Firms that wash windows and facades now put people on ropes or lifts. They want a remotely piloted spray drone that does the wetting and rinsing while the crew stays on the ground. Water comes from their own high-pressure pump, through a hose that hangs from the aircraft.

The operator owns the drones, flies them all day and mends them in its own workshop. Batteries must change by hand in the field. Parts that a rough landing or a brush with a wall breaks should come off with ordinary hand tools. One person must carry the aircraft from a van and make it ready, and it should take up much less room in the van than in the air.

The spray must never pass through the blades, and a small misjudgement near the glass must not bring the front blades to it first. The pilot needs to know the distance to the wall and to the ground. If power or commands to the spraying gear fail, the water must stop by itself. Spray drifts back over everything, so the whole aircraft works wet.

| Need | Target or limit |
|---|---|
| Production | 100 a year |
| Lift for washing gear and hanging hose together | 2.7 kg |
| Flight on one charge, loaded | 30 min |
| Height of hose lifted | 15 m |
| Water at the nozzle | 150 bar, at least 5 L/min |
| Pressure that water parts must hold | 300 bar |
| Water connection | G1/4 |
| Distance from the facade | 1.5 to 3 m |
| Size ready to fly, without hose | 1.5 x 1.5 m, 0.6 m high |
| Mass with batteries and washing gear, without hose | 9 kg |
| Protection | IP45 |

# The design

**Ninety newtons, for half an hour**

I start with weight. Airframe 3.77 kg, batteries 2.7 kg and payload 2.7 kg, guards and ground sensors included, make 9.2 kg at take-off, or 90 N. Four rotors carry 22.6 N each in hover. I want twice that for gusts and control, so every arm is sized for 45 N.

Endurance sets the propeller. A 533 mm disc has 0.223 m². At 70 % efficiency it needs 22.6^1.5 / √(2 x 1.2 x 0.223) / 0.7, about 210 W at the shaft. With motor and controller losses the aircraft draws about 1,000 W. With 381 mm propellers, power rises by 533/381 to 1,400 W, and the same batteries last 22 minutes. Much larger ones don't fit: front and rear discs on one side pass 60 mm apart.

Two 12-cell packs of 44.4 V and 5.9 Ah work in parallel and hold 524 Wh. Each motor is a direct-drive outrunner, rated 0.9 N m with a peak of 1.3. Hover at about 3,000 rpm takes 210 W / 314 rad/s = 0.67 N m. At 45 N it is 1.33 N m, slightly over the peak, so a stronger motor must be found and proved on a thrust stand. The lower of two sealed 8 x 16 x 5 bearings takes the thrust, and a wave washer preloads the pair. The speed controller lies on the motor base, which cools it through a silicone pad.

**Keeping water out of the blades**

At 150 bar a size 02 fan nozzle passes 5.6 L/min at 173 m/s, and pushes back with 0.093 kg/s x 173 = 16 N. It must stand ahead of the discs on a long lance. Under the body, the lance would share its room with legs, hose and ground sensors. On top it is clear, with its axis 457 mm above the floor.

That decides where the rotors go. Above the arms, their discs would turn at about 327 mm. With the lance tipped fully down, the brackets of its wall sensors come down to 346 mm, over those discs, and 19 mm is too little for a flexing blade. I hang the motors under the arms. The discs drop to 213 mm and the gap grows to 133 mm.

The nozzle leads the discs by 225 mm with the lance level and by 170 mm at full downward tilt. It points 50° down, so the backward push is only 16 x cos 50° = 10 N, and 12 N helps to lift. The price is about 10 N m of nose-up pitch. Over the 590 mm between rotor pairs, each rear rotor adds nearly 9 N to the 19.5 N that the nozzle's lift leaves it, and reaches 28 N, or 0.83 N m. At 9.2 kg that leaves 8 % to the rating, at full load nothing.

The lance swings between two cheeks, from 20° down to 8° up. A wing nut 55 mm from the pivot holds it. A 20 N nozzle load gives 10.2 N m at the pivot, or 185 N at the clamp, which about 460 N of bolt tension holds on two faces at a friction of 0.2.

Water runs in a stainless 316 pipe, 8 x 2 mm, inside a light 18 mm aluminium sleeve. At 300 bar its thread root, 6.8 mm across, sees 62 MPa. A servo turns the ball valve. With an 8 mm seat, 150 bar presses the ball with 750 N, and 750 x 0.1 x 7 mm is 0.5 N m against 1.2 rated. As the flow stops, the pump's full 175 bar or more makes that at least 0.6. About 16 J of a supercapacitor's charge is usable, and a quarter turn takes about 6, so on paper the valve shuts even without supply.

The hose is DN4, because a DN6 bore holds 2.25 times the water. It is clamped under the belly, so the hanging length doesn't pull on the lance. Its saddle keeps a 40 mm bend radius and lets it leave up to 49 mm off centre: 27 N x 0.049 m = 1.3 N m of roll, which the rotors trim easily.

**Arms that fold round their own leads**

Each arm is a 22 x 1 mm tube of 7075 aluminium. At the front tube's inner end, 45 N x 232 mm gives 10.4 N m and 32 MPa, or about 95 MPa beside the small clocking hole. The rear hinges lean 22°, so that the rear arms stow above the front ones.

A hinge pin alone would carry 13 N m on a 7 mm tongue. Instead an acetal sleeve screws over both hinge halves and takes the bending, at about 6 MPa where its grip flutes are deepest. A cam latch would be quicker, but it holds against folding and would leave most of the lift's bending to pin and tongue. The pin sits 9 mm off the axis, which leaves the middle free for power, signal and antenna leads. Folding draws 20 mm of lead, and a coil in the hinge holds 26.

**One belly for everything**

At 100 a year, covers, frame and brackets are printed in PA12 powder. That allows closed boxes, ducts and angled sockets in one piece, where a mould would need several parts and joints. An open tub would twist under the front arms' 45 N x 374 mm = 17 N m a side, so closed cross boxes at nose and tail join left to right. Hinges, hubs, bells and leg sockets are turned or milled in aluminium. Of the nylon parts, only the blades are injection moulded: their shape must repeat, and they are the likeliest spare.

Once the hose is uncoupled, deck, nose, lid and lance lift off the frame together, on ten screws from below and four at the sides of the lance's hoop. The pack leads must still be made longer for this: they tighten after about 8 mm, before a hand reaches their plugs. 3 mm foam gaskets are squeezed to 2 mm, and three valves drain the belly. Boards, cameras, radio, sensors, servo and valve are bought or made to standard connectors.

Assembly runs from the frame outwards: leg sockets and belly electronics, complete arms, deck, nose and lid, then legs, lance, batteries, propellers and guards. In service, two wing screws free the battery band, a quarter-turn latch frees the packs, and a leg unscrews by hand once two screws have freed the rods between the skids. A motor comes down on four screws and unplugs. At the front its guard comes off first, because the strap covers the screws; at the rear a ball-ended key gets past the antenna.

**Against the brief**

- Lift 2.7 kg: to be tested. Thrust is 180 N against 90 N, or 94 N with guards and ground sensors on top of the 2.7 kg, if stronger motors reach 45 N; the present ones stop near 44 N. If the empty aircraft weighs 8.4 kg, as its assemblies suggest, with 1.0 kg of washing gear in that, the full load makes 8.4 - 1.0 + 2.7 = 10.1 kg, or 99 N at 1,150 W. Spraying then brings the rear motors to their rated 0.9 N m, so the stronger ones need a higher rating as well, which the thrust stand must cover too.
- 30 minutes: missed in practice. 524 Wh / 1,000 W is 31 minutes to empty, or 25 with a fifth kept for landing. At 10.1 kg the packs must hold 1,150 W x 0.5 h / 0.8 = 720 Wh in the same 2.7 kg, so denser cells must be found and tested at full thrust.
- 15 m of hose: to be tested. Filled hose weighs about 0.06 kg/m. A take-off limit of 9.2 kg would leave 1.28 kg at 7.92 kg empty, or 21 m, but only 13 m at the 8.4 kg that the assemblies suggest. So I set the limit at the 10.1 kg of the full load, where 180 N is still 1.8 times the weight, though not the twice I want. With 15 m the aircraft takes off at 8.4 + 0.9 = 9.3 kg.
- 150 bar and 5 L/min: met, with 5.6 L/min. The pump must add about 25 bar for 15 m of DN4, and more for hose on the ground.
- 300 bar: to be tested. The pipe holds by calculation, and hose, coupling and valve are rated for it; the nozzle, its holder and the pipe's O-rings need a proof test.
- G1/4: met at the valve.
- Distance 1.5 to 3 m: to be tested. At 3 m the sloping jet travels 3 / cos 50° = 4.7 m.
- Blades: head-on, lance and guards reach a wall before them, and the jet starts at least 170 mm ahead of the discs. How much mist the rotors draw in is to be tested.
- Distance readings: to be tested in spray. Two radar sensors on the lance look at the wall, two ultrasonic ones between the skids at the ground.
- Size: met, 1.35 m wide over the guards, 1.36 m long with blades turning, 0.52 m high with the lance level and 0.55 m with it tipped right up or down.
- Mass: not shown yet. 7.92 and 8.4 kg are both under 9 kg, but they are estimates, and stronger motors and stiffer spokes may add to them. The finished aircraft must be weighed.
- IP45: to be tested, on body and motors. Open 6 mm cooling vents and a 1 mm gap at the bell would miss the first digit. So a steel mesh with 0.5 mm openings covers the vents inside each bell, and the bell turns 0.6 mm below the pod, which keeps out a 1 mm wire. Water still gets in, so the windings are varnished. Motor cooling behind the mesh is to be tested.
- Water stops by itself: to be tested. The stored energy is enough on paper, but the valve must shut against the pump's full pressure on the backup alone.
- Packing: partly met. Folded, with front guards off and lance on, it covers about 0.65 x 1.2 m. The arms fold without tools, but each sleeve takes 13 turns. With both front arms folded, their guards would meet behind the tail, so they come off first, with four screws each. Whether their halves then spring far enough apart to clear the arm is to be tested. M3 screws in metal inserts, like the hose clamp's, must replace the guards' tapping screws, which would soon strip the nylon. How the inserts sit in the halves, so that these still clamp arm and spoke, is to be worked out. One person can lift 8.4 kg, but making it ready alone is to be tried.

Other weak spots remain. The rear rotors have no guards. Packs slide out over them, so the power button must cut both packs before anyone touches the battery band. In case someone forgets, a Hall switch inside the nose feels a magnet in the band, about 5 mT where it needs 3. While the band is off, the flight controller keeps every motor stopped on the ground. In the air it ignores the switch, so that a broken lead can't bring the aircraft down. The compass is calibrated with the band on. The arm roots are bonded into the frame, so a broken root is a bench repair. The tube should break before the root: 45 N x 313 mm = 14 N m puts 12 MPa on the root, against 32 on the tube. But the acetal sleeve, at 6 of about 65 MPa, would fail before the tube, at 32 of about 500, and the nylon round the root isn't worked out. The arm needs a weak point outside the hinge. A broken arm comes off once its leads are unplugged and its hinge pin is driven out. The main guard spoke's first bending frequency works out near 50 Hz, which is hover speed. A stiffer spoke, still to be worked out, must clear rotor and blade-passing speeds, and must be measured before release. The front arms' flex in nylon, an estimated 5 mm at the motor under 45 N, also needs a load test.

The model that follows still lacks six things: the stiffer spoke, which holds up its release, the denser cells, without which it misses your 30 minutes, the guards' inserts, the stronger motors, the longer pack leads and the arms' weak point.

design.py (build123d, millimetres) builds the pieces and their assembly, and ends with product, the parts list, where each made piece names the folder of its shop programs. Its other words: bodies: what moves as one, the first standing still; joins: how the copies of a body hold; joints: a tree, each at 0 in the pose drawn; stops: copies that meet at the end of a range; cables: drawn only; order: each copy with the way it comes from, and how far; show: about six seconds of the product at work; bends: pressed aside as the other moves; yearly: how many are made in a year; spec: the ratings, loads, sizes and flows of such a product; drives: what moves each axis; tools: tool points with their payload; balances: it walks, flies, swims or balances. Part 1 of 4:

FILE: design.py
"""Facade washing drone: a folding quadcopter with hanging motors, two batteries and a spray lance on its back."""
import functools
import math
from collections import namedtuple

from build123d import *


X, Y, Z = Vector(1, 0, 0), Vector(0, 1, 0), Vector(0, 0, 1)
SIDES = (1, -1)  # right, left; the nose points to +y
ADD, CUT, KEEP = Mode.ADD, Mode.SUBTRACT, Mode.INTERSECT


def both(*spots):
    return [(side * x, *rest) for x, *rest in spots for side in SIDES]


def sin(degrees):
    return math.sin(math.radians(degrees))


def cos(degrees):
    return math.cos(math.radians(degrees))


# ---------------------------------------------------------------- sizes

GLUE = 0.3  # play of a bonded socket, on the diameter
PITCH = {2.5: 0.45, 3: 0.5, 4: 0.7, 5: 0.8}
PILOT = {2.2: 1.7, 2.9: 2.3}  # holes for tapping screws in nylon


def fit(d):
    """The radius of a socket that something of diameter d is bonded into."""
    return (d + GLUE) / 2


# Body, measured from the underside of the deck. Rows are (z, tail, nose, half width).
BODY_Z, BELLY, WALL = 287, -39, 2.5
GASKET, SEAL = 3, 2  # closed-cell foam, and the gap that squeezes it by a third
NOSE_CUT, TAIL_CUT, CORNER = 42, 12, 10
FRAME_ROWS = [(BELLY, -112, 96, 46), (-32, -124, 107, 59), (-18, -130, 113, 67), (-SEAL, -128, 113, 68)]
SHELL_ROWS = [(3, -20, 112, 67.5), (30, -20, 114, 68), (70, -20, 115, 68), (93, -20, 112, 66.8)]
DECK, DECK_HALF, BULKHEAD, SPINE_END, SPINE_HALF = 3, 70, (26.5, 29.5), -123, 5.6
# These screws go in from below, so that deck, nose, lid and lance lift off the frame as one
DECK_SCREWS, SHELL_SCREWS, DECK_PAD, DECK_SEAT = both((58, -88), (58, -28), (14, -118)), both((58, 42), (23, 101)), -7, -10.5
VENTS, VENT_Z, PILOT_CAMERA_Z = (46, 53, 60), (28, 68), 66
DUCT_Y, DUCT_Z, DUCT_WALL, DUCT_MOUTH, MESH, MESH_X = (42, 64), (57, 70), 1.2, (38, 72.3), 0.3, -65
BATTERY_X, BATTERY_Y, BATTERY_Z, BATTERY = 37, -124, 46.2, (62, 150, 86.4)
GAUGE_LAMPS, GAUGE_BUTTON, GAUGE, GAUGE_SCREWS, GAUGE_SEAT = (-6, 0, 6, 12), 21, ((-10, 26), (-11, 11), 3), [(8, -7), (8, 7)], 1.9
PLUG_X, SOCKET_SCREWS, SOCKET_FLANGE, SOCKET_FLOAT, NOSE_CHAMFER, PACK_VENT = 3, 18.5, (155.5, 157.3), 1, 2, (-14, 26)
# Two keys on a pack's inner side run in the spine; on the outer side they would strike a block on the deck's lip
KEY_Z, KEY_Y, KEY_HIGH, KEY_WIDE, KEY_STOP = (-32, 32), (16, 146), 3, 4, ((68.4, 72.5), (-102, -92), (0, 18))
POCKET_Y, POCKET_Z, POCKET_DEEP = (2, 11.2), (15, 38), 8  # a fingertip draws the pack out by these
CELL, CELL_FLOOR, CELL_Y = 6.25, -41.6, (13, 134)
HOOP_Y, HOOP_IN, HOOP_OUT = (17, 39), 70.2, 74.2
HOOP_SCREWS, BAND_SCREW = [(22.5, -12), (33.5, -12)], (28, 14)
# A Hall switch on the bulkhead feels the magnet in the band through shell and hoop, so it must be a type that senses through its narrow side
BAND_SWITCH, BAND_MAGNET, MAGNET = (62, BULKHEAD[1], 22.5), (HOOP_OUT + 0.1, 31, 22.5), (6, 2.5)
BAND_IN, BAND_WALL, BAND_RECESS, BAND_Z, PAD_X = -135, 3.8, 1.2, (0.3, 28), 58
LATCH_SEAT, LATCH_SHOULDER, LATCH_TURN, LATCH_STOP, LATCH_DETENT = 7.2, 8, 90, (3.2, SPINE_HALF + 1), (2.4, -7.2)
ANCHOR_Y, ANCHOR_DROP, ANCHOR_SCREWS, ANCHOR_CAP_SCREWS = 19, 56, 17, 8.3
HOSE_D, HOSE_R, HOSE_SQUEEZE, SADDLE_ARC = 8, 40, 0.6, 75  # DN4 aramid-braided thermoplastic hose, 300 bar, and its least bend radius
BRACKET_SCREWS, PAYLOAD_Y, PAYLOAD_Z, DAMPER = both((8, 83)), 135, -75, 13
DAMPERS = both((25, -21), (25, 21))
RECEIVER_AT, RADIO_AT, INERTIAL_AT, FLOOR, PLINTH = (27, -70), (-27, -70), (0, -51), BELLY + WALL, 3
# The tub's room ends at two closed cross boxes, which join the stubs of the left and right arms
TUB_ROOM = [(70, -91), (30, -109), (-30, -109), (-70, -91), (-70, 56), (-28, 78.5), (28, 78.5), (70, 56)]
BOX_ROOMS, BOX_ROOF, STUB_ROOT, STUB_HOLLOW = [((-17, 17), (81.5, 109)), ((-9, 9), (-126, -112))], -6, 26, (16, 10)
TUB_RIBS, LEG_FLARE = (-16, 16), [(254, -15.8, 15.8, 15.8, 15.5), (283, -36, -3, 40, 12)]
DRAINS, DRAIN_D, DECK_WINDOWS = [(0, -32), (20, 0), (0, 55)], 5, [((33, 52), (44, 68)), ((-52, -33), (44, 68)), ((-12, 12), (91, 105))]

# Lid, measured from the underside of its tray.
LID_Z, TRAY, LID_TOP, EYE_Z, LID_POST = 93, 2, 31, 13, 17
LID_ROWS = [(TRAY + SEAL, -128, 113, 67), (13, -131, 116, 68.5), (22, -129, 114, 67), (28, -121, 106, 60), (LID_TOP, -104, 93, 47)]
SPINE_SCREWS, SHELL_LUGS = [(0, -114), (0, -50), (0, 10)], both((57, 66), (38, 94.5))
COVER_SCREWS, MOUNT_SCREWS = both((24, -112), (46, -40), (32, 90)), both((26, -6), (26, 28), (26, 80))
ROOF, HOOP_TOP, MOUNT_HALF, MOUNT_TAIL, MOUNT, TRAY_RIB = LID_Z + LID_TOP, 5.5, 31, 9, 14, 5
TRAY_HOLE, COVER_SEAT, COMPASS_AT, STATIC_PORT, BUTTON_AT = (35, 69), LID_POST + 4, (0, -96), (9, -96), (-30, -58)
CAMERA_HUB, CAMERA_HUB_Z, BUTTON_SEAT, BUTTON_DEEP = (40, 40, 6), LID_TOP - 8, 4, 16
SINK_Y, SINK, SINK_FINS, SINK_SLOT, SINK_PITCH, SINK_SLOTS = 62, (44, 54, 3), (40, 12), 3, 4.6, 6
SINK_SCREWS, COMPUTER_SCREWS, FAN_SCREWS = both((15, -23.7), (15, 23.7)), [(0, -16.5), (0, 16.5)], [(-16, -16), (16, 16)]

# Boards: size, corner radius, holes, and where each lead plugs in
Board = namedtuple("Board", "size radius holes hole ports")
BOARD, PACK_VOLTS, MOTOR_AMPS = 1.6, 44.4, 18
POWER = Board((100, 100), 4, both((40, -44), (22, 44)), 3.2, {
    "pack right": (40, 42), "pack left": (-40, 42), "flight": (0, 42), "accessory": (42, 4), "vision": (-42, 4),
    "front right": (39, 24), "front left": (-39, 24), "rear right": (27, -42), "rear left": (-27, -42),
    "front right signal": (24, 24), "front left signal": (-24, 24), "rear right signal": (10, -44), "rear left signal": (-10, -44)})
FLIGHT = Board((64, 44), 3, both((28, -18), (28, 18)), 2.7, {
    "power": (0, 17), "ground right": (17, 17), "ground left": (-17, 17), "receiver": (26, 8), "radio": (-26, 8), "compass": (26, -4), "inertial": (-26, -4),
    "pack right": (17, -17), "pack left": (-17, -17), "vision": (-5, -17), "button": (6, -17), "band": (12, -6)})
ESC = Board((58, 34), 15, [(0, 12.5), (0, -12.5)], 2.7, {
    "plus": (13.3, 14.2), "minus": (13.3, -14.2), "signal": (-14.2, 0), "lamp": (-19.6, 0), "A": (23.5, 6.5), "B": (24.5, 0), "C": (23.5, -6.5)})
KIT = Board((31, 48), 2, [(-11.5, 20), (11.5, -20)], 2.7, {"supply": (-6, -20), "servo": (8, 19), "wall right": (10, 9), "wall left": (10, 1), "backup": (-1.5, 20.2)})
POWER_AT, FLIGHT_AT, KIT_AT = (0, 12, -29.5), (0, 66, 9), (-27.3, 21, 31)
XT60, XT30, XT60_HOLE, WIRE_HOLE = 7.2, 5, 4.5, 2.15  # pin pitch of the XT60 and XT30 plugs, and holes for pins and 1.5 mm2 wire

# Arms. Each hinge leans about its arm by roll, so that the rear arms stow above the front ones.
Arm = namedtuple("Arm", "name side front hinge heading length stub roll hand blades")
ARM_Z, ARM_D, TUBE_WALL, MOTOR_LEAN = 270, 22, 1, 2
ARM_LEADS = {"plus": (-1.7, -1.5, 2.6), "minus": (1.7, -1.5, 2.6), "signal": (1.5, 1.7, 2), "coax": (-1.5, 1.7, 1.4)}  # place in the hinge, and diameter
FRONT, REAR = ((120, 137), 32, 288, 86, -8), ((96, -152), -35, 256, 64, 22)
ARMS = [Arm("front right", 1, True, *FRONT, 1, (46, 246)), Arm("front left", -1, True, *FRONT, -1, (117, 280)),
        Arm("rear right", 1, False, *REAR, -1, (158, 344)), Arm("rear left", -1, False, *REAR, 1, (148, 360))]
FOLD, PIN_D, PIN_OFFSET, LUG_R, LUG_FILLET, LUG_ROOM, TONGUE, FORK, BUSH_D = 110, 4, 9, 4.5, 2.2, 6.6, 7.2, 8.1, 5.5
PIN_HOLE, LEAD_GRIP, ROOT_GRIP = PIN_D - 0.02, (76, 85), (-22, -13)
CLOCK_Z, CLOCK_PIN, POD_LEADS, BULLET = (61, 68), 41, 4.3, (-17, -1)  # a set screw clocks the tube on the knuckle, and a pin the pod on the tube
ROOT_SCREWS, SLEEVE_THREAD, SLEEVE_TRAVEL, TUBE_START, TUBE_END = (-25, -37), (24, 2), (26, 43), 56, 24
# Turned pieces are outer and inner profiles (r, z), both with z rising.
ROOT = ([(11.5, -43), (12, -42.5), (12, -19), (16.5, -19), (16.5, -16), (14.97, -16), (14.97, LUG_R)],
        [(7, -43), (7, -12), (4.25, -10.35), (4.25, LUG_R)])
KNUCKLE = ([(14.97, -LUG_R), (14.97, 11.4), (14.4, 12), (10.6, 12), (10.6, 16), (12, 16), (12, 55), (11, TUBE_START), (9.85, TUBE_START), (9.85, 85.5), (9.4, 86)],
           [(4.25, -LUG_R), (4.25, 8.75), (8, 11), (8, 86)])
SLEEVE = ([(17, -16), (19, -13), (19, 14), (17.8, 21), (14.5, 28)], [(15.6, -16), (15.05, -15.4), (15.05, 14), (12, 14), (12, 28)])
SLEEVE_GROOVES, GROOVE = (-9, 9), (2, 0.6)
FLUTES, FLUTE_D, FLUTE_START = [(20.8 * cos(a), 20.8 * sin(a)) for a in range(0, 360, 30)], 6, 1
RING_GROOVE, SLEEVE_RING = (13.85, (-13, -11)), (27.5, 1.5)  # an O-ring, squeezed by a fifth, keeps the sleeve from shaking loose

# Pod and motor, measured from where the arm's axis meets the rotor's. Rows are (z, inner end, outer end, half width, radius).
POD_ROWS = [(-26, -31, 33, 19.5, 17), (-18, -34, 35, 19.5, 16), (-4, -38, 35, 19, 14), (8, -36, 35, 17.5, 13), (13, -32, 35, 15.8, 13), (16, -24, 34.6, 14, 13)]
POD_WALL, NECK_X, NECK_Z, NECK_D, SKIRT, POD_SCREWS, LAMP_AT = 1.8, 20.5, 20, 22, -24.5, both((12, -24), (12, 24)), (34.5, 0, -3)
DOME_SCREWS, DOME_SEAT = [(21.5 * cos(a), 21.5 * sin(a)) for a in (0, 120, 240)], 6
# The lower bearing is pressed in and takes the thrust; the upper one slides in its seat, on a wave washer.
BASE = ([(10.6, -46), (11, -45.6), (11, -37), (12.5, -37), (12.5, -32.5), (30.6, -32.5), (31, -32.1), (31, -29.4), (30.6, -29), (24, -29), (24, -24)],
        [(8.4, -46), (7.995, -45.6), (7.995, -41), (7, -41), (7, -34.8), (8.008, -34.8), (8.008, -28.4), (8.4, -28), (9.5, -28), (9.5, -24)])
BOSS_R, BOSS_TONGUE = 15.5, (20.6, 11.5)  # the controller lies on the boss, and its switches on the tongue
BELL = ([(23.6, -55), (24, -54.6), (24, -52), (32.5, -52), (33.5, -51), (33.5, -33.4), (33.2, -33.1)],
        [(5.985, -55), (5.985, -49.8), (6.3, -49.5), (31.5, -49.5), (31.5, -47), (32.53, -47), (32.53, -33.5), (32.9, -33.1)])
SHAFT = ([(3.6, -56.8), (3.97, -56.4), (3.97, -55), (5.6, -55), (6.005, -54.5), (6.005, -49.5), (7, -49.5), (7, -48), (5.8, -48), (5.2, -47.4), (5.2, -46), (4, -46), (4, -29.7), (3.6, -29.2)],
         [(0, -56.8), (0, -29.2)])
INNER_SPACER = ([(5.2, 0), (5.2, 7)], [(4.05, 0), (4.05, 7)])
SHAFT_CAP = ([(5.2, 0), (5.2, 1.6), (4.8, 2)], [(1.7, 0), (1.7, 2)])
BEARINGS, SHAFT_TAP, BASE_TAP, ESC_Z, THERMAL_PAD = (-46, -34), 8, 5, -23.5, 0.5
BALL, BALL_CIRCLE = 2.4, 12
BELL_VENTS, BELL_VENT, PHASE_HOLE = [(27.7 * cos(a), 27.7 * sin(a)) for a in range(15, 360, 30)], 6, 3.5
BELL_MESH = (62.6, 48)  # lies over the vents, inside the bell
HUB_Z, HUB_PLATE, POST_H, POST_D, POST_X, ROOT_R, RIB = -55, 3.5, 5.2, 8, 16, 9, 6.7
BLADE_Z, BLADE_ROOT, BLADE_SWING = -57.3, 4.4, 92
# Blade sections of a 533 x 254 propeller: x, leading edge y and z, chord, angle, thickness, thickness at the edges.
BLADE = [(12, 9, 0, 18, 0, 4.4, 4.4), (26, 10, -0.4, 21, 9, 4.2, 2.6), (44, 14, 1, 36, 22, 4.1, 1.2), (70, 18, 2, 48, 25, 4, 1),
         (110, 17, 0.5, 44, 18.5, 3.5, 1), (160, 13.5, -2.5, 36, 13, 2.9, 1), (205, 10, -5.5, 27, 10.5, 2.2, 1), (235, 6, -7.5, 19, 9, 1.7, 1), (250.5, 0, -9, 9, 8.5, 1.3, 1)]
FOIL = [(0, 0), (0.06, 0.5), (0.16, 0.85), (0.32, 1), (0.52, 0.86), (0.76, 0.48), (1, 0)]

# Propeller guards, about a centre on the arm.
GUARD_CENTRE, GUARD_R, GUARD_SPREAD, GUARD_Z, SPOKE_SLOPE, RAILS, RAIL_D, RAIL_TAIL = -88, 384, 44, -7, 4.3, (-12, -63), 2.5, 6
MAIN_SPOKE, SIDE_SPOKE, SPOKE_GAP = (8, 1, 250), (5, 1, 361), 5  # diameter, wall, length
GUARD_SCREWS, GUARD_LUG = [(-52.5, 19.3), (-52.5, -19.3), (50, 2), (50, -16)], 6.8

# Legs, measured along the leg from the skid's axis.
SKID_X, SKID_Z, SKID, LEG_SPLAY, LEG_START, LEG = 191, 13, (20, 1, 314), 25, 13.5, (22, 1, 254)
FERRULE = ([(12, 207), (12.5, 207.5), (12.5, 233), (13.8, 233), (13.8, 236)], [(11.1, 207), (11.1, 236)])
LEG_SOCKET = ([(14, 236), (15, 237), (15, 248), (13.9, 248), (13.9, 251), (16, 251), (16, 253), (13, 253), (13, 273.5), (12.5, 274)],
              [(11.6, 236), (11.1, 236.6), (11.1, 274)])
COLLAR = ([(15, 229), (17.5, 232), (17.5, 246.4), (16.9, 247)], [(12.6, 229), (12.6, 233), (15.3, 233), (15.3, 236), (15, 236), (15, 247)])
LEG_THREAD, CAP_LENGTH, CAP_WALL = (30, 1.5), 22, 3
LEG_PIN, LEG_SLOT = (4, 40, 263), (4.2, 8)  # the tube's slotted ends sit on a pin in the socket and on a rib in the tee
ROD, ROD_Y, ROD_Z, HOLDER_X = (4, 1, 344), 27, 12, 121
KEEPER_SCREWS, KEEPER_SEAT, HOLDER_SCREWS = [(-26, -18), (-26, 18)], 3.5, both((10.5, 0))

# Lance, measured from its axis above the middle of the body.
LANCE_Z, PIVOT, KEEL, CHEEK = 457, (90, -21), 15, (15.15, 19.6)
CLAMP_R, TILT, LANCE_WASHER = 55, (-20, 8), 1.2
LANCE_D, LANCE_WALL, LANCE_START, ELBOW_END, ELBOW_SPIGOT, STEADY_Y = 18, 1, 52, 12, 6, 380
# The water runs in a stainless pipe inside the lance's sleeve, with an O-ring behind the thread at each end
PIPE_D, PIPE_WALL, PIPE_START, PIPE_RUN, PIPE_R, PIPE_BEND, PIPE_TIP, PIPE_THREAD = 8, 2, 35, 675, 54, 50, 32, (1, 8)
PIPE_RING, PIPE_PORT = (8, 1.5), [(4.05, -11.6), (5.2, -11.6), (5.2, -9.5), (4.25, -9.5), (4.25, -7), (4, -7), (4, 1)]  # z from the pipe's end
VALVE_Y, BORE, BOX, BOX_Z, BOX_TOP, GROMMET_AT = 14, 6, ((-46, 46), (-13, 55)), 24, 61, (36, 20)
FLANGE_SCREWS, BOX_SCREWS, BOX_COVER_SCREWS, SERVO_SCREWS = both((18, -13), (18, 13)), both((20, -7), (20, 44)), both((41, -8), (41, 50)), both((5, 0.5), (5, 48.5))
NOZZLE_HOLDER = ([(7, -14), (7.5, -13.5), (7.5, 9.5), (7, 10)], [(4.5, -14), (4.05, -13.2), *PIPE_PORT, (4.5, 1), (4.5, 2.5), (5, 2.5), (5, 10)])
HOLDER_FLATS, BACKUP, BACKUP_AT = (13, 2), (16, 34, 16), (21, 21)
NOZZLE_GUARD = ([(10, -20), (12, -17), (12, 9), (10.5, 20)], [(8, -20), (8, -14), (7.65, -13.6), (7.65, 10), (8.5, 10), (8.5, 20)])
BOX_LEADS = {"right": (1.5, 1.4, 2.4), "left": (-1.5, 1.4, 2.4), "supply": (0, -1.6, 3)}  # place in the grommet, and diameter
ORIFICE, HOSE_SEAT, HOSE_KNEE, HOSE_DROOP, HOSE_TAIL = 0.9, (18, 20), 46, 15, 48
SPLINE, SPLINE_PLAY = (25, 2.67, 2.97), 0.03  # teeth, root and tip radius of a servo's 25T output
COUPLING, COUPLING_SLOT = ([(5.5, 15), (5.5, 29.6), (5.1, 30)], [(SPLINE[1] + SPLINE_PLAY, 15), (SPLINE[1] + SPLINE_PLAY, 30)]), (4.1, 6)
BAR, BAR_Y, BAR_Z, YOKE_X, WALL_SENSOR_Z, CLAMP_SCREW = (5, 1, 360), 338, (14.5, -20), 200, -6, (17.5, 312, 3)


# ---------------------------------------------------------------- places

def seat(at, out, across=None):
    """A place whose z points out of the face that something sits on."""
    return Plane(at, x_dir=across, z_dir=out).location


def point(place, x=0, y=0, z=0):
    return (place * Pos(x, y, z)).position


def way(place, x=0, y=0, z=0):
    return point(place, x, y, z) - place.position


BODY, LID, LANCE = Pos(0, 0, BODY_Z), Pos(0, 0, BODY_Z + LID_Z), Pos(0, 0, LANCE_Z)


def heading(arm):
    return arm.heading if arm.side > 0 else 180 - arm.heading


def arm_tip(arm):
    """On the rotor's axis, with x pointing out along the arm."""
    return Pos(arm.side * arm.hinge[0], arm.hinge[1], ARM_Z) * Rot(0, 0, heading(arm)) * Pos(arm.length, 0, 0)


def hinge(arm):
    """z out along the arm, y toward the side that it folds to, x along the pin."""
    along = way(arm_tip(arm), x=1)
    aside = Z.cross(along) * arm.side * (-1 if arm.front else 1) * cos(arm.roll) + Z * sin(arm.roll)
    return seat(point(arm_tip(arm), x=-arm.length), along, aside.cross(along))


def stub(arm):
    """The frame's stub stays level while the hinge in it leans."""
    place = hinge(arm)
    return BODY.inverse() * place * Rot(0, 0, math.degrees(math.atan(way(place, y=1).Z / way(place, x=1).Z)))


def level(arm):
    """At the hinge, with z out along the arm and x straight down."""
    return seat(hinge(arm).position, way(hinge(arm), z=1), -Z)


def downward(arm):
    """The way along the hinge's pin that points down."""
    return -math.copysign(1, way(hinge(arm), x=1).Z)


def root_screws(arm):
    return [hinge(arm) * seat((15 * downward(arm), 0, z), X * downward(arm)) for z in ROOT_SCREWS]


def clock_seat(down):
    """Left and right arms lean opposite ways, so each side has a hole of its own in knuckle and tube."""
    return seat((down * ARM_D / 2, 0, CLOCK_Z[down > 0]), X * down)


def pod(arm):
    return arm_tip(arm) * Rot(0, -MOTOR_LEAN, 0)


def rotor_angle(arm):
    return (sum(arm.blades) - 180) / 2 - heading(arm)


def rotor(arm):
    return pod(arm) * Rot(0, 0, rotor_angle(arm))


def lag(arm, k):
    return arm.blades[k] - 180 * k - heading(arm) - rotor_angle(arm)


def blade(arm, k):
    return rotor(arm) * Rot(0, 0, 180 * k) * Pos(POST_X, 0, BLADE_Z) * Rot(0, 0, lag(arm, k))


def guard_post(angle):
    return Pos(GUARD_CENTRE, 0, GUARD_Z) * Rot(0, 0, angle) * Pos(GUARD_R, 0, 0)


def spoke(angle):
    """At the post, with z pointing back along the spoke."""
    slope = SPOKE_SLOPE if angle else 0
    return guard_post(angle) * seat((0, 0, 0), (-cos(slope), 0, sin(slope)))


def skid(side):
    return Pos(side * SKID_X, 0, SKID_Z) * Rot(0, 0, 90 - 90 * side)


def leg(side):
    return skid(side) * Rot(0, -LEG_SPLAY, 0)


def battery(side):
    return BODY * Pos(side * BATTERY_X, BATTERY_Y, BATTERY_Z) * Rot(0, 90 - 90 * side, 0)


def yoke(side):
    return LANCE * Pos(side * YOKE_X, BAR_Y, 0) * Rot(0, 0, 90 - 90 * side)


PIPE_KNEE = Pos(0, PIPE_START + PIPE_RUN, -PIPE_R) * Rot(-PIPE_BEND, 0, 0) * Pos(0, 0, PIPE_R)
PIPE_END = PIPE_KNEE * seat((0, PIPE_TIP, 0), Y, X)
PIPE_BEND_AT = Pos(0, PIPE_START + PIPE_RUN, -PIPE_R) * Rot(-PIPE_BEND / 2, 0, 0)  # at the bend's centre, with z through its middle
HOSE_ELBOW = seat((0, -HOSE_KNEE, 0), (cos(HOSE_DROOP), 0, -sin(HOSE_DROOP)), Y)
TUBE_AXIS = Rot(0, MOTOR_LEAN, 0) * seat((0, 0, 0), -X, Y)  # in the pod, toward the body
POD_PIN = TUBE_AXIS * seat((0, 7.3, CLOCK_PIN), Y)
LEG_PIN_AT = seat((0, -LEG_PIN[1] / 2, LEG_PIN[2]), Y)
LATCH_SEAT_AT = seat((0, SPINE_END, BATTERY_Z), -Y, X)

LID_CAMERAS = [seat((side * x, y, z), (side * i, j, k)) for x, y, z, i, j, k in
               [(49, -130, EYE_Z, 0, -1, 0), (67.5, -95, EYE_Z, 1, 0, 0), (67.5, 55, EYE_Z, 1, 0, 0), (22, 115, EYE_Z, 0, 1, 0), (28, -88, 30, 0, 0, 1)] for side in SIDES]
LID_RANGERS = [seat((0, -130, EYE_Z), -Y, X), seat((67.5, -9, EYE_Z), X, Y), seat((-67.5, -9, EYE_Z), -X, Y), seat((0, 115, EYE_Z), Y, X), seat((0, -70, 30), Z, X)]
LID_BEACON, LID_SOCKET = seat((0, -31, 30), Z), seat((38, -2, LID_TOP), Z)
BELLY_CAMERAS = [seat((x, y, BELLY + 1), -Z) for x, y in both((24, -100))]
BELLY_RANGER, BELLY_BEACON = seat((0, -68, BELLY + 1), -Z, X), seat((0, -102, BELLY - 11), -Z)
BELLY_SOCKETS = [seat((x, y, BELLY), -Z) for x, y in both((18, 70))]
PILOT_CAMERA = seat((0, 115, PILOT_CAMERA_Z), Y)


# ---------------------------------------------------------------- features

def block(xs, ys, zs, radius=0, mode=ADD, on=Location()):
    with BuildSketch(Plane(on).offset(min(zs))) as sketch, Locations((sum(xs) / 2, sum(ys) / 2)):
        size = abs(xs[1] - xs[0]), abs(ys[1] - ys[0])
        RectangleRounded(*size, radius) if radius else Rectangle(*size)
    extrude(sketch.sketch, abs(zs[1] - zs[0]), mode=mode)


def peg(d, zs, spots=((0, 0),), mode=ADD, on=Location()):
    with BuildSketch(Plane(on).offset(min(zs))) as sketch, Locations(*[tuple(s) for s in spots]):
        Circle(d / 2)
    extrude(sketch.sketch, abs(zs[1] - zs[0]), mode=mode)


def bore(d, zs, spots=((0, 0),), on=Location()):
    peg(d, zs, spots, CUT, on)


def slab(corners, zs, radius=0, mode=ADD, on=Location()):
    with BuildSketch(Plane(on).offset(min(zs))) as sketch:
        Polygon(*corners, align=None)
        if radius:
            fillet(sketch.vertices(), radius)
    extrude(sketch.sketch, abs(zs[1] - zs[0]), dir=way(on, z=1), mode=mode)


def spin(outer, inner=None, mode=ADD, on=Location()):
    inner = inner or [(0, outer[0][1]), (0, outer[-1][1])]
    with BuildSketch(Plane(on * Rot(90, 0, 0))) as sketch:
        Polygon(*outer, *inner[::-1], align=None)
    revolve(sketch.sketch, Axis(on), mode=mode)


def tapped(d, top, depth, spots=((0, 0),), on=Location()):
    """Blind threads going down from top, drilled two pitches deeper."""
    bore(d, (top - depth, top), spots, on)
    bore(d - PITCH[d], (top - depth - 2 * PITCH[d], top), spots, on)


SIDEWAYS, FORWARD = seat((0, 0, 0), X, Y), seat((0, 0, 0), -Y, X)  # sketches in (y, z) along +x, and in (x, z) along -y


def plan(tail, nose, half, inset=0):
    """The body's outline from above, with cut corners."""
    tail, nose, half = tail + inset, nose - inset, half - inset
    back, front = TAIL_CUT - 0.6 * inset, NOSE_CUT - 0.67 * inset
    right = [(half - back, tail), (half, tail + back), (half, nose - front), (half - 0.75 * front, nose)]
    with BuildSketch() as sketch:
        Polygon(*right, *[(-x, y) for x, y in right[::-1]], align=None)
        fillet(sketch.vertices(), CORNER - inset)
    return sketch.sketch


def oblong(x0, x1, half, radius, inset=0):
    with BuildSketch() as sketch, Locations(((x0 + x1) / 2, 0)):
        RectangleRounded(x1 - x0 - 2 * inset, 2 * (half - inset), radius - inset)
    return sketch.sketch


def hull(outline, rows, wall=0, lift=(0, 0), mode=ADD, on=Location()):
    """A loft through rows. With wall it is the room inside, its lowest and highest rows moved up by lift."""
    low, high, sections = rows[0][0], rows[-1][0], []
    for z, *sizes in rows:
        z += lift[0] + (lift[1] - lift[0]) * (z - low) / (high - low)
        sections.append(outline(*sizes, inset=wall).moved(on * Pos(0, 0, z)))
    loft(sections, mode=mode)


def sheet(outline, zs, mode=ADD):
    extrude(outline.moved(Pos(0, 0, zs[0])), zs[1] - zs[0], dir=Z, mode=mode)


def eyes(round_ones, oval_ones):
    """Bosses and bonded seats for cameras, beacons and rangers."""
    for place in round_ones:
        peg(15, (-5, 1.2), on=place)
        spin([(fit(10), -14), (fit(10), 0), (fit(12), 0), (fit(12), 0.6), (6.9, 1.3), (6.9, 5)], mode=CUT, on=place)
    for place in oval_ones:
        block((-12, 12), (-7, 7), (-5, 1.2), 6.9, on=place)
        block((-fit(18), fit(18)), (-fit(8), fit(8)), (-10, 0), 4, CUT, place)
        block((-10.2, 10.2), (-5.2, 5.2), (0, 5), 5.1, CUT, place)


def shifted(spots, by):
    return [(x + by[0], y + by[1]) for x, y in spots]


def turned(profiles):
    with BuildPart() as piece:
        spin(*profiles)
    return piece.part


def tube(d, wall, length):
    with BuildPart() as piece:
        peg(d, (0, length))
        bore(d - 2 * wall, (0, length))
    return piece.part


def board(sizes, lead_hole=0, leads=()):
    with BuildPart() as piece:
        with BuildSketch():
            RectangleRounded(*sizes.size, sizes.radius)
            with Locations(*sizes.holes):
                Circle(sizes.hole / 2, mode=CUT)
        extrude(amount=BOARD)
        if leads:
            bore(lead_hole, (0, BOARD), leads)
    return piece.part


# ---------------------------------------------------------------- body

def make_frame():
    """The belly tub, which carries arms, legs and the power board."""
    local, (wide, high), anchors = BODY.inverse(), STUB_HOLLOW, [(0, ANCHOR_Y + s * ANCHOR_SCREWS) for s in SIDES]
    with BuildPart() as frame:
        hull(plan, FRAME_ROWS)
        for arm in ARMS:
            hull(oblong, [(-arm.stub, -15, 15, 24, 10), (ROOT[0][2][1], -16, 16, 16.2, 15.5)], on=stub(arm))
            block((-15, 15), (-24, 24), (-arm.stub - STUB_ROOT, -arm.stub), 10, on=stub(arm))
        for side in SIDES:
            peg(32, (253, 283), on=local * leg(side))
            hull(oblong, LEG_FLARE, on=local * leg(side))
            block((side * 60, side * HOOP_IN), HOOP_Y, (-18, DECK_PAD), 1)
            block((side * HOOP_IN, side * 90), (HOOP_Y[0] - 0.5, 50), (-22.5, 0), 0, CUT)
        hull(oblong, [(122, -30, 30, 10, 5), (141, -22, 22, 7, 4)], on=FORWARD * Pos(0, -12, 0))
        block((-14, 14), (-2, 2), (140, 142), 1.9, CUT, FORWARD * Pos(0, -12, 0))
        spin([(13, -13), (9, 1.2)], on=BELLY_BEACON)
        with BuildPart(mode=CUT):
            hull(plan, FRAME_ROWS, WALL, (WALL, 0.1))
            slab(TUB_ROOM, (BELLY, 0), 0, KEEP)
            for x, y in DECK_SCREWS[:4] + SHELL_SCREWS[:2]:
                block((x - math.copysign(4.5, x), math.copysign(76, x)), (y - 4.5, y + 4.5), (BELLY, DECK_PAD), 4, CUT)
            for side in SIDES:
                block((side * 58, side * 70), (DECK_SCREWS[2][1], SHELL_SCREWS[0][1]), (-18, DECK_PAD), 0, CUT)
                bore(32, (253, 280), on=local * leg(side))
            for y in TUB_RIBS:
                slab([(-70, DECK_PAD), (-70, BELLY), (70, BELLY), (70, DECK_PAD), (52, DECK_PAD), (52, -32.5), (-52, -32.5), (-52, DECK_PAD)], (-y - 2, -y + 2), 0, CUT, FORWARD)
            bore(7, (BELLY, POWER_AT[2]), shifted(POWER.holes, POWER_AT))
            bore(8, (BELLY, -30.2), anchors)
            for x, y in (RECEIVER_AT, RADIO_AT):
                block((x - 8, x + 8), (y - 16, y + 16), (BELLY, FLOOR + PLINTH), 2, CUT)
        with BuildPart(mode=CUT):
            for xs, ys in BOX_ROOMS:
                block(xs, ys, (BELLY, BOX_ROOF), 4)
            hull(plan, FRAME_ROWS, WALL + 0.5, (WALL + 0.5, 0), KEEP)
            bore(8, (BELLY, -30.2), BRACKET_SCREWS)
        block(*DECK_WINDOWS[2], (BOX_ROOF, 0), 5, CUT)
        for y in (80, -110.5):
            block((-7, 7), (-29, -10), (-y - 3, -y + 3), 2, CUT, FORWARD)
            block((-3, 3), (FLOOR + 0.5, -26), (-y - 3, -y + 3), 2, CUT, FORWARD)
        sheet(plan(*FRAME_ROWS[-1][1:3], DECK_HALF, inset=-0.5), (-SEAL, DECK), CUT)
        bore(8.8, (DECK_PAD, 0), DECK_SCREWS + SHELL_SCREWS)
        for arm in ARMS:
            hull(oblong, [(-arm.stub - STUB_ROOT - 6, -high, high, wide, 8), (-43.2, -7, 7, 7, 6.9)], mode=CUT, on=stub(arm))
            spin([(fit(24), -43.3), (fit(24), -19.6), (12.7, -19)], mode=CUT, on=local * hinge(arm))
            for place in root_screws(arm):
                bore(3.4, (-4, 0), on=local * place)
                bore(6.4, (0, 14), on=local * place)
        for side in SIDES:
            spin([(13.7, 253), (fit(26), 253.6), (fit(26), 274.5)], mode=CUT, on=local * leg(side))
            bore(LEG_PIN[0] + 0.1, (-25, LEG_PIN[1] + 25), on=local * leg(side) * LEG_PIN_AT)
            bore(PILOT[2.9], (side * 60, side * HOOP_IN), HOOP_SCREWS, SIDEWAYS)
        eyes(BELLY_CAMERAS + [BELLY_BEACON], [BELLY_RANGER])
        bore(10 + GLUE, (-18, 0), on=BELLY_BEACON)
        for place in BELLY_SOCKETS:
            bore(8.3, (-4, 1), on=place)
        bore(DRAIN_D, (BELLY, FLOOR), DRAINS)
        bore(3.2, (DECK_SEAT, DECK_PAD), DECK_SCREWS + SHELL_SCREWS)
        bore(6.2, (BELLY, DECK_SEAT), DECK_SCREWS + SHELL_SCREWS)
        bore(PILOT[2.9], (-38, -20), shifted(POWER.holes, POWER_AT))
        bore(PILOT[2.9], (BELLY, -31.3), anchors + BRACKET_SCREWS)
    return frame.part


def gasket(row):
    with BuildPart() as piece:
        sheet(plan(*row[1:]), (0, GASKET))
        sheet(plan(*row[1:], inset=3.5), (0, GASKET), CUT)
    return piece.part


def make_body_gasket():
    return gasket(FRAME_ROWS[-1])


def make_lid_gasket():
    return gasket(LID_ROWS[0])


def make_deck():
    """The batteries' floor, with the spine between them and the bulkhead ahead of them."""
    with BuildPart() as deck:
        sheet(plan(*FRAME_ROWS[-1][1:3], DECK_HALF), (0, DECK))
        block((-68, 68), BULKHEAD, (DECK, LID_Z))
        block((-1.2, 1.2), (SPINE_END, BULKHEAD[0]), (DECK, LID_Z))
        block((-SPINE_HALF, SPINE_HALF), (SPINE_END, -110), (DECK, LID_Z))
        for z in (DECK, LID_Z - 6):
            block((-SPINE_HALF, SPINE_HALF), (SPINE_END, BULKHEAD[0]), (z, z + 2 if z == DECK else z + 6))
        bore(40, (-2, 2), [(y, BATTERY_Z) for y in (-86, -42, 2)], SIDEWAYS)
        peg(8, (LID_Z - 11, LID_Z), SPINE_SCREWS)
        for side in SIDES:
            (inner, outer), (stop_tail, stop_nose), stop_zs = KEY_STOP
            lip = [(inner, BULKHEAD[1]), (inner, -104), (71.4, -114), (outer, -114), (outer, stop_nose), (DECK_HALF, -86), (DECK_HALF, BULKHEAD[1])]
            slab([(side * x, y) for x, y in lip], (0, 8))
            block((side * inner, side * outer), (stop_tail, stop_nose), stop_zs)
            for z in KEY_Z:
                half = KEY_WIDE / 2 + 0.5
                groove = [(SPINE_END, -half - 1.5), (SPINE_END + 4, -half), (-109, -half), (-109, half), (SPINE_END + 4, half), (SPINE_END, half + 1.5)]
                slab(shifted(groove, (0, BATTERY_Z + z)), (side * (SPINE_HALF - KEY_HIGH), side * 7), 0, CUT, SIDEWAYS)
            x, (wide, high) = side * (BATTERY_X + PLUG_X), (13.2 + SOCKET_FLOAT, 6.2 + SOCKET_FLOAT)
            block((x - wide, x + wide), (BATTERY_Z - high, BATTERY_Z + high), (-30, -26), 0, CUT, FORWARD)
            screws = [(x + s * SOCKET_SCREWS, BATTERY_Z) for s in SIDES]
            peg(6, (-BATTERY_Y - SOCKET_FLANGE[0], -BULKHEAD[1]), screws, on=FORWARD)
            bore(PILOT[2.2], (-32, -26), screws, FORWARD)
        for xs, ys in DECK_WINDOWS:
            block(xs, ys, (0, DECK), 3, CUT)
        peg(8, (DECK_PAD, 0), DECK_SCREWS + SHELL_SCREWS)
        peg(6, (DECK, FLIGHT_AT[2]), shifted(FLIGHT.holes, FLIGHT_AT))
        bore(3.2, (DECK_PAD, DECK), SHELL_SCREWS)
        bore(PILOT[2.9], (DECK_PAD, 0.5), DECK_SCREWS)
        bore(PILOT[2.2], (2, FLIGHT_AT[2]), shifted(FLIGHT.holes, FLIGHT_AT))
        bore(PILOT[2.9], (LID_Z - 9, LID_Z), SPINE_SCREWS)
        bore(5, (-9, 0), on=LATCH_SEAT_AT)
        bore(2.1, (-6, 0), [LATCH_STOP], LATCH_SEAT_AT)
        bore(3.8, (-4, 0), [LATCH_DETENT], LATCH_SEAT_AT)
        bore(4, (-SPINE_END - 1.5, -SPINE_END), [(0, 71)], FORWARD)
    return deck.part


def duct(inset, reach):
    """From the right vents up and across to the fan. Spray drains back out through the vents"""
    ys, (mouth, lip) = (DUCT_Y[0] + inset, DUCT_Y[1] - inset), DUCT_MOUTH
    block((53 + inset, reach), ys, (VENT_Z[0] - DUCT_WALL + inset, DUCT_Z[1] - inset), 0, CUT)
    block((0, reach), ys, (DUCT_Z[0] + inset, DUCT_Z[1] - inset), 0, CUT)
    bore(mouth - 2 * inset, (DUCT_Z[0] + inset, lip), [(0, SINK_Y)])


def make_nose_shell():
    with BuildPart() as shell:
        hull(plan, SHELL_ROWS)
        with BuildPart(mode=CUT):
            hull(plan, SHELL_ROWS, 2, (-0.1, 0.1))
            for spots, zs in ((SHELL_SCREWS, (0, 14)), (SHELL_LUGS[:2], (LID_Z - 10, LID_Z + 1))):
                for x, y in spots:
                    wide = abs(x) > 50
                    block((x - math.copysign(4, x), math.copysign(72, x)) if wide else (x - 4, x + 4), (y - 4, y + 4 if wide else 120), zs, 2, CUT)
            for side, post in zip(SIDES, COVER_SCREWS[-2:]):  # a knee under each front post of the lid
                slab([(-4, LID_Z + 1), (-4, LID_Z - 9), (18, 30), (18, LID_Z + 1)], (-4, 4), 0, CUT, Pos(post) * Rot(0, 0, 90 - 53 * side) * FORWARD)
            block((-70, MESH_X), (DUCT_Y[0] - 2, DUCT_Y[1] + 2), (VENT_Z[0] - 4, VENT_Z[1] + 4), 0, CUT)
            duct(0, 68)
        duct(DUCT_WALL, 65.8)
        block((-80, 80), (-30, BULKHEAD[1] + 0.1), (0, 100), 0, CUT)
        for y, side in [(y, side) for y in VENTS for side in SIDES]:
            block((y - 1.8, y + 1.8), VENT_Z, (side * 64, side * 70), 1.7, CUT, SIDEWAYS)
        peg(24, (-5, 1.5), on=PILOT_CAMERA)
        spin([(fit(18), -6), (fit(18), 0), (10.2, 0), (10.2, 3)], mode=CUT, on=PILOT_CAMERA)
        bore(PILOT[2.9], (0, 12.5), SHELL_SCREWS)
        bore(PILOT[2.9], (LID_Z - 9, LID_Z), SHELL_LUGS)
    return shell.part


def make_lid_tray():
    with BuildPart() as tray:
        sheet(plan(*LID_ROWS[0][1:]), (0, TRAY))
        for x, _ in both((18, 0), (56, 0)):
            slab([(-122, 0), (-110, -3.2), (24, -3.2), (24, 0)], (x - 1.2, x + 1.2), on=SIDEWAYS)
        rib = [(23, 90), (28, 83), (52, 61), (62, 61), (62, 70), (33, 108)]
        slab(rib + [(-x, y) for x, y in rib[::-1]], (TRAY, TRAY_RIB), 2)
        for ys in ((-123.5, -117.5), (-110.5, -106)):
            block((-28, 28), ys, (TRAY, TRAY_RIB + 2), 1)
        block((-46, 46), (-46.5, -36), (TRAY, TRAY_RIB + 2), 1)
        peg(7, (TRAY, LID_POST), COVER_SCREWS)
        peg(6, (-5, 0), shifted(SINK_SCREWS, (0, SINK_Y)))
        block((-SINK[0] / 2 - 0.2, SINK[0] / 2 + 0.2), (SINK_Y - 20.2, SINK_Y + 20.2), (-5, TRAY), 0, CUT)
        bore(11, (0, TRAY), both(TRAY_HOLE))
        bore(3, (0, TRAY), [STATIC_PORT])
        bore(8, (0, TRAY_RIB), [(0, 94.5)])
        bore(3.2, (0, TRAY_RIB), SPINE_SCREWS + SHELL_LUGS)
        bore(PILOT[2.9], (LID_POST - 10, LID_POST), COVER_SCREWS)
        bore(PILOT[2.2], (-5, TRAY), shifted(SINK_SCREWS, (0, SINK_Y)))
    return tray.part


def make_top_cover():
    """Ribs lead the lance's load from the mount's screws to the posts"""
    with BuildPart() as cover:
        hull(plan, LID_ROWS)
        for side in SIDES:
            slab([(side * x, z) for x, z in ((32, 5.5), (58, 5.5), (58, 23), (39, 23))], (126, 131.1), 2.5, on=FORWARD)
        with BuildPart(mode=CUT):
            hull(plan, LID_ROWS, 2, (-0.1, -2))
            bore(9.5, (LID_POST, LID_TOP), COVER_SCREWS)
            bore(7, (LID_POST, LID_TOP), MOUNT_SCREWS)
            for x, _ in MOUNT_SCREWS[:2]:
                block((x - 1.5, x + 1.5), (-42, 92), (LID_POST, LID_TOP), 0, CUT)
            block((-46, 46), (-42, -39), (LID_POST, LID_TOP), 0, CUT)
            bore(16, (LID_TOP - BUTTON_SEAT, LID_TOP), [BUTTON_AT])
        eyes(LID_CAMERAS + [LID_BEACON], LID_RANGERS)
        spin([(21, -0.5), (21, 1)], [(20, -0.5), (20, 1)], CUT, Pos(0, 46, LID_TOP))
        bore(8.3, (-4, 1), on=LID_SOCKET)
        bore(3.2, (LID_POST, LID_TOP), COVER_SCREWS)
        bore(6.2, (COVER_SEAT, LID_TOP + 1), COVER_SCREWS)
        bore(8.3, (LID_TOP - BUTTON_SEAT, LID_TOP + 1), [BUTTON_AT])
        bore(PILOT[2.9], (22, LID_TOP + 1), MOUNT_SCREWS)
    return cover.part


def sink_slots():
    return [(k - (SINK_SLOTS - 1) / 2) * SINK_PITCH for k in range(SINK_SLOTS)]


def make_heat_sink():
    (long, wide, thick), (fins, deep) = SINK, SINK_FINS
    with BuildPart() as sink:
        block((-long / 2, long / 2), (-wide / 2, wide / 2), (0, thick))
        block((-long / 2, long / 2), (-fins / 2, fins / 2), (-deep, 0))
        for y in sink_slots():
            block((-long, long), (y - SINK_SLOT / 2, y + SINK_SLOT / 2), (-deep, 0), 0, CUT)
        bore(2.5, (0, thick), SINK_SCREWS)
        tapped(2.5, thick, 6, COMPUTER_SCREWS)
        tapped(3, deep, 7, [(x, -y) for x, y in FAN_SCREWS], Rot(180, 0, 0))
    return sink.part


def make_battery_case():
    """Turned over, the right pack is the left one; its keys let it into either bay one way up only."""
    (wide, long, high), ((x0, x1), (z0, z1), deep) = BATTERY, GAUGE
    with BuildPart() as case:
        block((-wide / 2, wide / 2), (-high / 2, high / 2), (3 - long, 0), 3, on=FORWARD)
        chamfer(case.faces().sort_by(Axis.Y)[0].edges(), 1.2)
        block((1.5 - wide / 2, wide / 2 - 1.5), (1.5 - high / 2, high / 2 - 1.5), (-long, -3), 1.5, CUT, FORWARD)
        bore(50, (-1.4, 0), [(-BATTERY_X, 0)], FORWARD)
        block((x0 - 2, x1 + 2), (z0 - 2, z1 + 2), (-deep - 1.5, -deep), 4, on=FORWARD)
        peg(5, (-9.7, -deep), GAUGE_SCREWS, on=FORWARD)
        block((x0 - 0.3, x1 + 0.3), (z0 - 0.3, z1 + 0.3), (-deep, 0), 2.3, CUT, FORWARD)
        bore(PILOT[2.2], (-8.9, 0), GAUGE_SCREWS, FORWARD)
        bore(4, (-5, 0), on=FORWARD)
        for z in range(-32, 33, 8):
            block((55, 105), (z - 2, z + 2), (wide / 2 - 0.5, wide), 1.9, CUT, SIDEWAYS)
        for z in KEY_Z:
            block((-wide / 2 - KEY_HIGH, -wide / 2), KEY_Y, (z - KEY_WIDE / 2, z + KEY_WIDE / 2))
        for side in SIDES:
            (low, top), floor = POCKET_Z, wide / 2 - POCKET_DEEP
            block((floor - 1.5, wide / 2 - 1), (3, POCKET_Y[1] + 1.5), (side * (low - 1.5), side * (top + 1.5)))
            block(POCKET_Y, (side * low, side * top), (floor, wide), 2, CUT, SIDEWAYS)
    return case.part


def make_battery_cap():
    wide, long, high = BATTERY
    with BuildPart() as cap:
        block((-wide / 2, wide / 2), (-high / 2, high / 2), (-long, 3 - long), 3, on=FORWARD)
        chamfer(cap.faces().sort_by(Axis.Y)[-1].edges(), NOSE_CHAMFER)
        block((1.65 - wide / 2, wide / 2 - 1.65), (1.65 - high / 2, high / 2 - 1.65), (3 - long, 10.8 - long), 1.5, on=FORWARD)
        block((3 - wide / 2, wide / 2 - 3), (3 - high / 2, high / 2 - 3), (2 - long, 11 - long), 1, CUT, FORWARD)
        block((PLUG_X - fit(26), PLUG_X + fit(26)), (-fit(12), fit(12)), (-long, 3 - long), 0, CUT, FORWARD)
        bore(5, (-long, 3 - long), [PACK_VENT], FORWARD)
    return cap.part


def make_latch():
    """No wider than the spine, so that both packs pass it when it stands upright. A pin ends its turn both ways, and a rubber pip holds it at either end."""
    reach, angle = math.hypot(*LATCH_STOP), math.degrees(math.atan2(*LATCH_STOP[::-1]))
    with BuildPart() as latch:
        slab([(-22, -4), (-7, -SPINE_HALF), (7, -SPINE_HALF), (22, -4), (22, 4), (7, SPINE_HALF), (-7, SPINE_HALF), (-22, 4)], (0, 9.4), 2)
        bore(5.8, (0, 10))
        bore(9.4, (LATCH_SEAT, 10))
        with BuildSketch():
            with BuildLine() as groove:
                CenterArc((0, 0), reach, angle + 10, LATCH_TURN - 11)
            SlotArc(groove.edges()[0], 2.3)
        extrude(amount=2.4, mode=CUT)
        spin([(2.2, 0), (0.8, 1.1)], mode=CUT, on=Rot(0, 0, LATCH_TURN) * Pos(LATCH_DETENT))
    return latch.part


def make_battery_band():
    """Each wing screw's collar sits in a recess; two turns back, and the band slides off on its open slots."""
    out, (y, z) = HOOP_OUT + BAND_WALL, BAND_SCREW
    with BuildPart() as band:
        block((-out, out), (BAND_IN - BAND_WALL, 80), BAND_Z, 12)
        block((-HOOP_OUT, HOOP_OUT), (BAND_IN, 90), BAND_Z, 12 - BAND_WALL, CUT)
        block((-90, 90), (HOOP_Y[1], 90), BAND_Z, 0, CUT)
        block((y - 2.2, 60), (z - 2.2, z + 2.2), (-90, 90), 2.1, CUT, SIDEWAYS)
        for side in SIDES:
            bore(8.5, (side * (out - BAND_RECESS), side * 90), [BAND_SCREW], SIDEWAYS)
        bore(MAGNET[0] + GLUE, (HOOP_OUT - 1, BAND_MAGNET[0] + MAGNET[1]), [BAND_MAGNET[1:]], SIDEWAYS)
    return band.part


def make_battery_pad():
    with BuildPart() as pad:
        block((-3.5, 3.5), (0, 31), (0, 12), 1)
    return pad.part


def make_lance_hoop():
    """Straddles the body and holds the lid down under the lance's mount."""
    with BuildPart() as hoop:
        block((-HOOP_OUT, HOOP_OUT), (-60, ROOF + HOOP_TOP), (-HOOP_Y[1], -HOOP_Y[0]), 17, on=FORWARD)
        block((-HOOP_IN, HOOP_IN), (-70, ROOF), (-HOOP_Y[1], -HOOP_Y[0]), 12.5, CUT, FORWARD)
        block((-90, 90), (0, 50), (-80, -22), 0, CUT)
        bore(3.2, (-90, 90), HOOP_SCREWS, SIDEWAYS)
        bore(5, (-90, 90), [BAND_SCREW], SIDEWAYS)
        bore(3.2, (ROOF, ROOF + HOOP_TOP), MOUNT_SCREWS[2:4])
    return hoop.part


def make_lance_mount():
    """Bridges the hoop and carries the cheeks that the lance swings between."""
    pivot = (PIVOT[0], PIVOT[1] + LANCE_Z - BODY_Z)
    with BuildPart() as mount:
        block((-MOUNT_HALF, MOUNT_HALF), (-13, 88), (ROOF, ROOF + MOUNT_TAIL), 4)
        block((-MOUNT_HALF, MOUNT_HALF), (5, 88), (ROOF, ROOF + MOUNT), 4)
        block((-CHEEK[0], CHEEK[0]), (-20, 90), (ROOF + 5, ROOF + MOUNT), 0, CUT)
        for side in SIDES:
            slab([(2, ROOF + 1), (112, ROOF + 1), (128, 120), (157, 120), (166, 140), (160, 165), (78, 165), (54, 144), (2, 137)], (side * CHEEK[0], side * CHEEK[1]), 2, on=SIDEWAYS)
        block((-40, 40), (HOOP_Y[0] - 0.3, HOOP_Y[1] + 0.3), (ROOF, ROOF + HOOP_TOP), 0, CUT)
        for window in ([(66, 140), (83, 140), (77, 149)], [(98, 135), (120, 135), (109, 154)], [(118, 156), (126, 141), (133, 156)]):
            slab(window, (-30, 30), 2, CUT, SIDEWAYS)
        bore(5.2, (-30, 30), [pivot], SIDEWAYS)
        with BuildSketch(Plane(SIDEWAYS)):
            with BuildLine() as slot:
                CenterArc(pivot, CLAMP_R, TILT[0], TILT[1] - TILT[0])
            SlotArc(slot.edges()[0], 5.2)
        extrude(amount=30, both=True, mode=CUT)
        bore(3.2, (ROOF, ROOF + MOUNT), MOUNT_SCREWS)
    return mount.part

def make_hose_anchor():
    with BuildPart() as anchor:
        block((-11, 11), (-22, 22), (-6, 0), 4)
        block((-10, 10), (-12.5, 12.5), (-ANCHOR_DROP, -6), 3)
        block((-7.5, 7.5), (-42, -12), (-12, 12), 5, CUT, SIDEWAYS)
        spin([(5.5, -10), (HOSE_D / 2, -7), (HOSE_D / 2, 7), (5.5, 10)], mode=CUT, on=Pos(0, 0, -ANCHOR_DROP) * SIDEWAYS)
        bore(3.2, (-6, 0), [(0, s * ANCHOR_SCREWS) for s in SIDES])
        bore(4, (-ANCHOR_DROP, 8 - ANCHOR_DROP), [(0, s * ANCHOR_CAP_SCREWS) for s in SIDES])
    return anchor.part


def make_anchor_cap():
    """Its groove is shallower than half the hose, which it grips. In flight the hose hangs over the saddle, at its least bend radius"""
    with BuildPart() as cap:
        block((-10, 10), (-12.5, 12.5), (-6.5, 0), 3)
        block((-10, 10), (-4.5, 4.5), (-10, -6.5))
        spin([(5.5, -10), (HOSE_D / 2, -7), (HOSE_D / 2, 10)], mode=CUT, on=Pos(0, 0, HOSE_SQUEEZE) * SIDEWAYS)
        with BuildSketch(Plane(SIDEWAYS).offset(10)) as saddle:
            Polygon((-6, 0), (-6, -6.5), (-4.5, -10), (4.5, -10), (6, -6.5), (6, 0), align=None)
            Circle(HOSE_D / 2, mode=CUT)
        revolve(saddle.sketch, Axis((10, 0, -HOSE_R), Y), SADDLE_ARC)
        bore(3.2, (-7, 0), [(0, s * ANCHOR_CAP_SCREWS) for s in SIDES])
    return cap.part


def make_payload_bracket():
    with BuildPart() as bracket:
        block((-19, 19), (78, 94), (BELLY - 6, BELLY), 3)
        block((-33, 33), (PAYLOAD_Y - 29, PAYLOAD_Y + 29), (PAYLOAD_Z, PAYLOAD_Z + 3), 7)
        for side in SIDES:
            slab([(86, BELLY - 3), (94, BELLY - 1), (128, PAYLOAD_Z + 2), (108, PAYLOAD_Z + 2)], (side * 13, side * 18), on=SIDEWAYS)
        block((-12, 12), (PAYLOAD_Y - 21, PAYLOAD_Y + 21), (PAYLOAD_Z, PAYLOAD_Z + 3), 6, CUT)
        bore(6, (PAYLOAD_Z, PAYLOAD_Z + 3), shifted(DAMPERS, (0, PAYLOAD_Y)))
        bore(3.2, (BELLY - 6, BELLY), BRACKET_SCREWS)
    return bracket.part


def make_payload_plate():
    with BuildPart() as plate:
        with BuildSketch():
            RectangleRounded(66, 58, 7)
            Circle(17, mode=CUT)
            with Locations(*DAMPERS):
                Circle(3, mode=CUT)
        extrude(amount=2)
    return plate.part


# ---------------------------------------------------------------- arms

def lug_outline(back):
    """A hinge half seen along its pin, as (y, z); back is the way in z that the half lies. Its bevel is the stop when folded."""
    bevel = (PIN_OFFSET + 15 * cos(FOLD / 2), back * 15 * sin(FOLD / 2))
    with BuildSketch() as sketch:
        Polygon(*[(-18, 0), (PIN_OFFSET, 0), bevel, (bevel[0], back * 90), (-18, back * 90)][::back], align=None)
        with Locations((PIN_OFFSET, 0)):
            Circle(LUG_R)
        fillet([v for v in sketch.vertices() if abs(math.dist((v.X, v.Y), (PIN_OFFSET, 0)) - LUG_R) < 0.01 and v.Y * back > -0.01 and abs(v.X - PIN_OFFSET - LUG_R) > 0.01], LUG_FILLET)
    return sketch.sketch


def make_hinge_root():
    floor, zs = RING_GROOVE
    with BuildPart() as root:
        spin(*ROOT)
        spin([(20, z) for z in zs], [(floor, z) for z in zs], CUT)
        extrude(lug_outline(-1).moved(SIDEWAYS), 20, both=True, mode=KEEP)
        block((-FORK / 2, FORK / 2), (0, 20), (-LUG_ROOM, 10), 0, CUT)
        bore(PIN_HOLE, (-20, 20), [(PIN_OFFSET, 0)], SIDEWAYS)
        bore(3, (-20, 20), [(0, z) for z in ROOT_SCREWS], SIDEWAYS)
    return root.part


def make_knuckle():
    with BuildPart() as knuckle:
        spin(*KNUCKLE)
        extrude(lug_outline(1).moved(SIDEWAYS), 20, both=True, mode=KEEP)
        for side in SIDES:
            bore(2 * LUG_ROOM, (side * TONGUE / 2, side * 20), [(PIN_OFFSET, 0)], SIDEWAYS)
            bore(3, (-4, 0), on=clock_seat(side))
        bore(BUSH_D, (-20, 20), [(PIN_OFFSET, 0)], SIDEWAYS)
    return knuckle.part


def make_lock_sleeve():
    (wide, deep), r = GROOVE, SLEEVE[0][1][0]
    with BuildPart() as sleeve:
        spin(*SLEEVE)
        for z in SLEEVE_GROOVES:
            spin([(r + 1, z), (r + 1, z + wide)], [(r - deep, z), (r - deep, z + wide)], CUT)
        bore(FLUTE_D, (FLUTE_START, SLEEVE[0][-1][1]), FLUTES)
    return sleeve.part


def arm_tube_holes(arms):
    """Where the clocking holes break the tube's skin, and their diameters."""
    start, length = Pos(0, 0, TUBE_START), arms[0].length
    screws = [((level(arm) * start).inverse() * hinge(arm) * clock_seat(downward(arm)), 3.1) for arm in arms]
    return [*screws, (seat((ARM_D / 2, 0, length - TUBE_START - CLOCK_PIN), X), 3)]


def arm_tube(arms):
    with BuildPart() as piece:
        add(tube(ARM_D, TUBE_WALL, arms[0].length - TUBE_START - TUBE_END))
        for place, d in arm_tube_holes(arms):
            bore(d, (-3, 1), on=place)
    return piece.part


def make_front_arm_tube():
    return arm_tube(ARMS[:2])


def make_rear_arm_tube():
    return arm_tube(ARMS[2:])
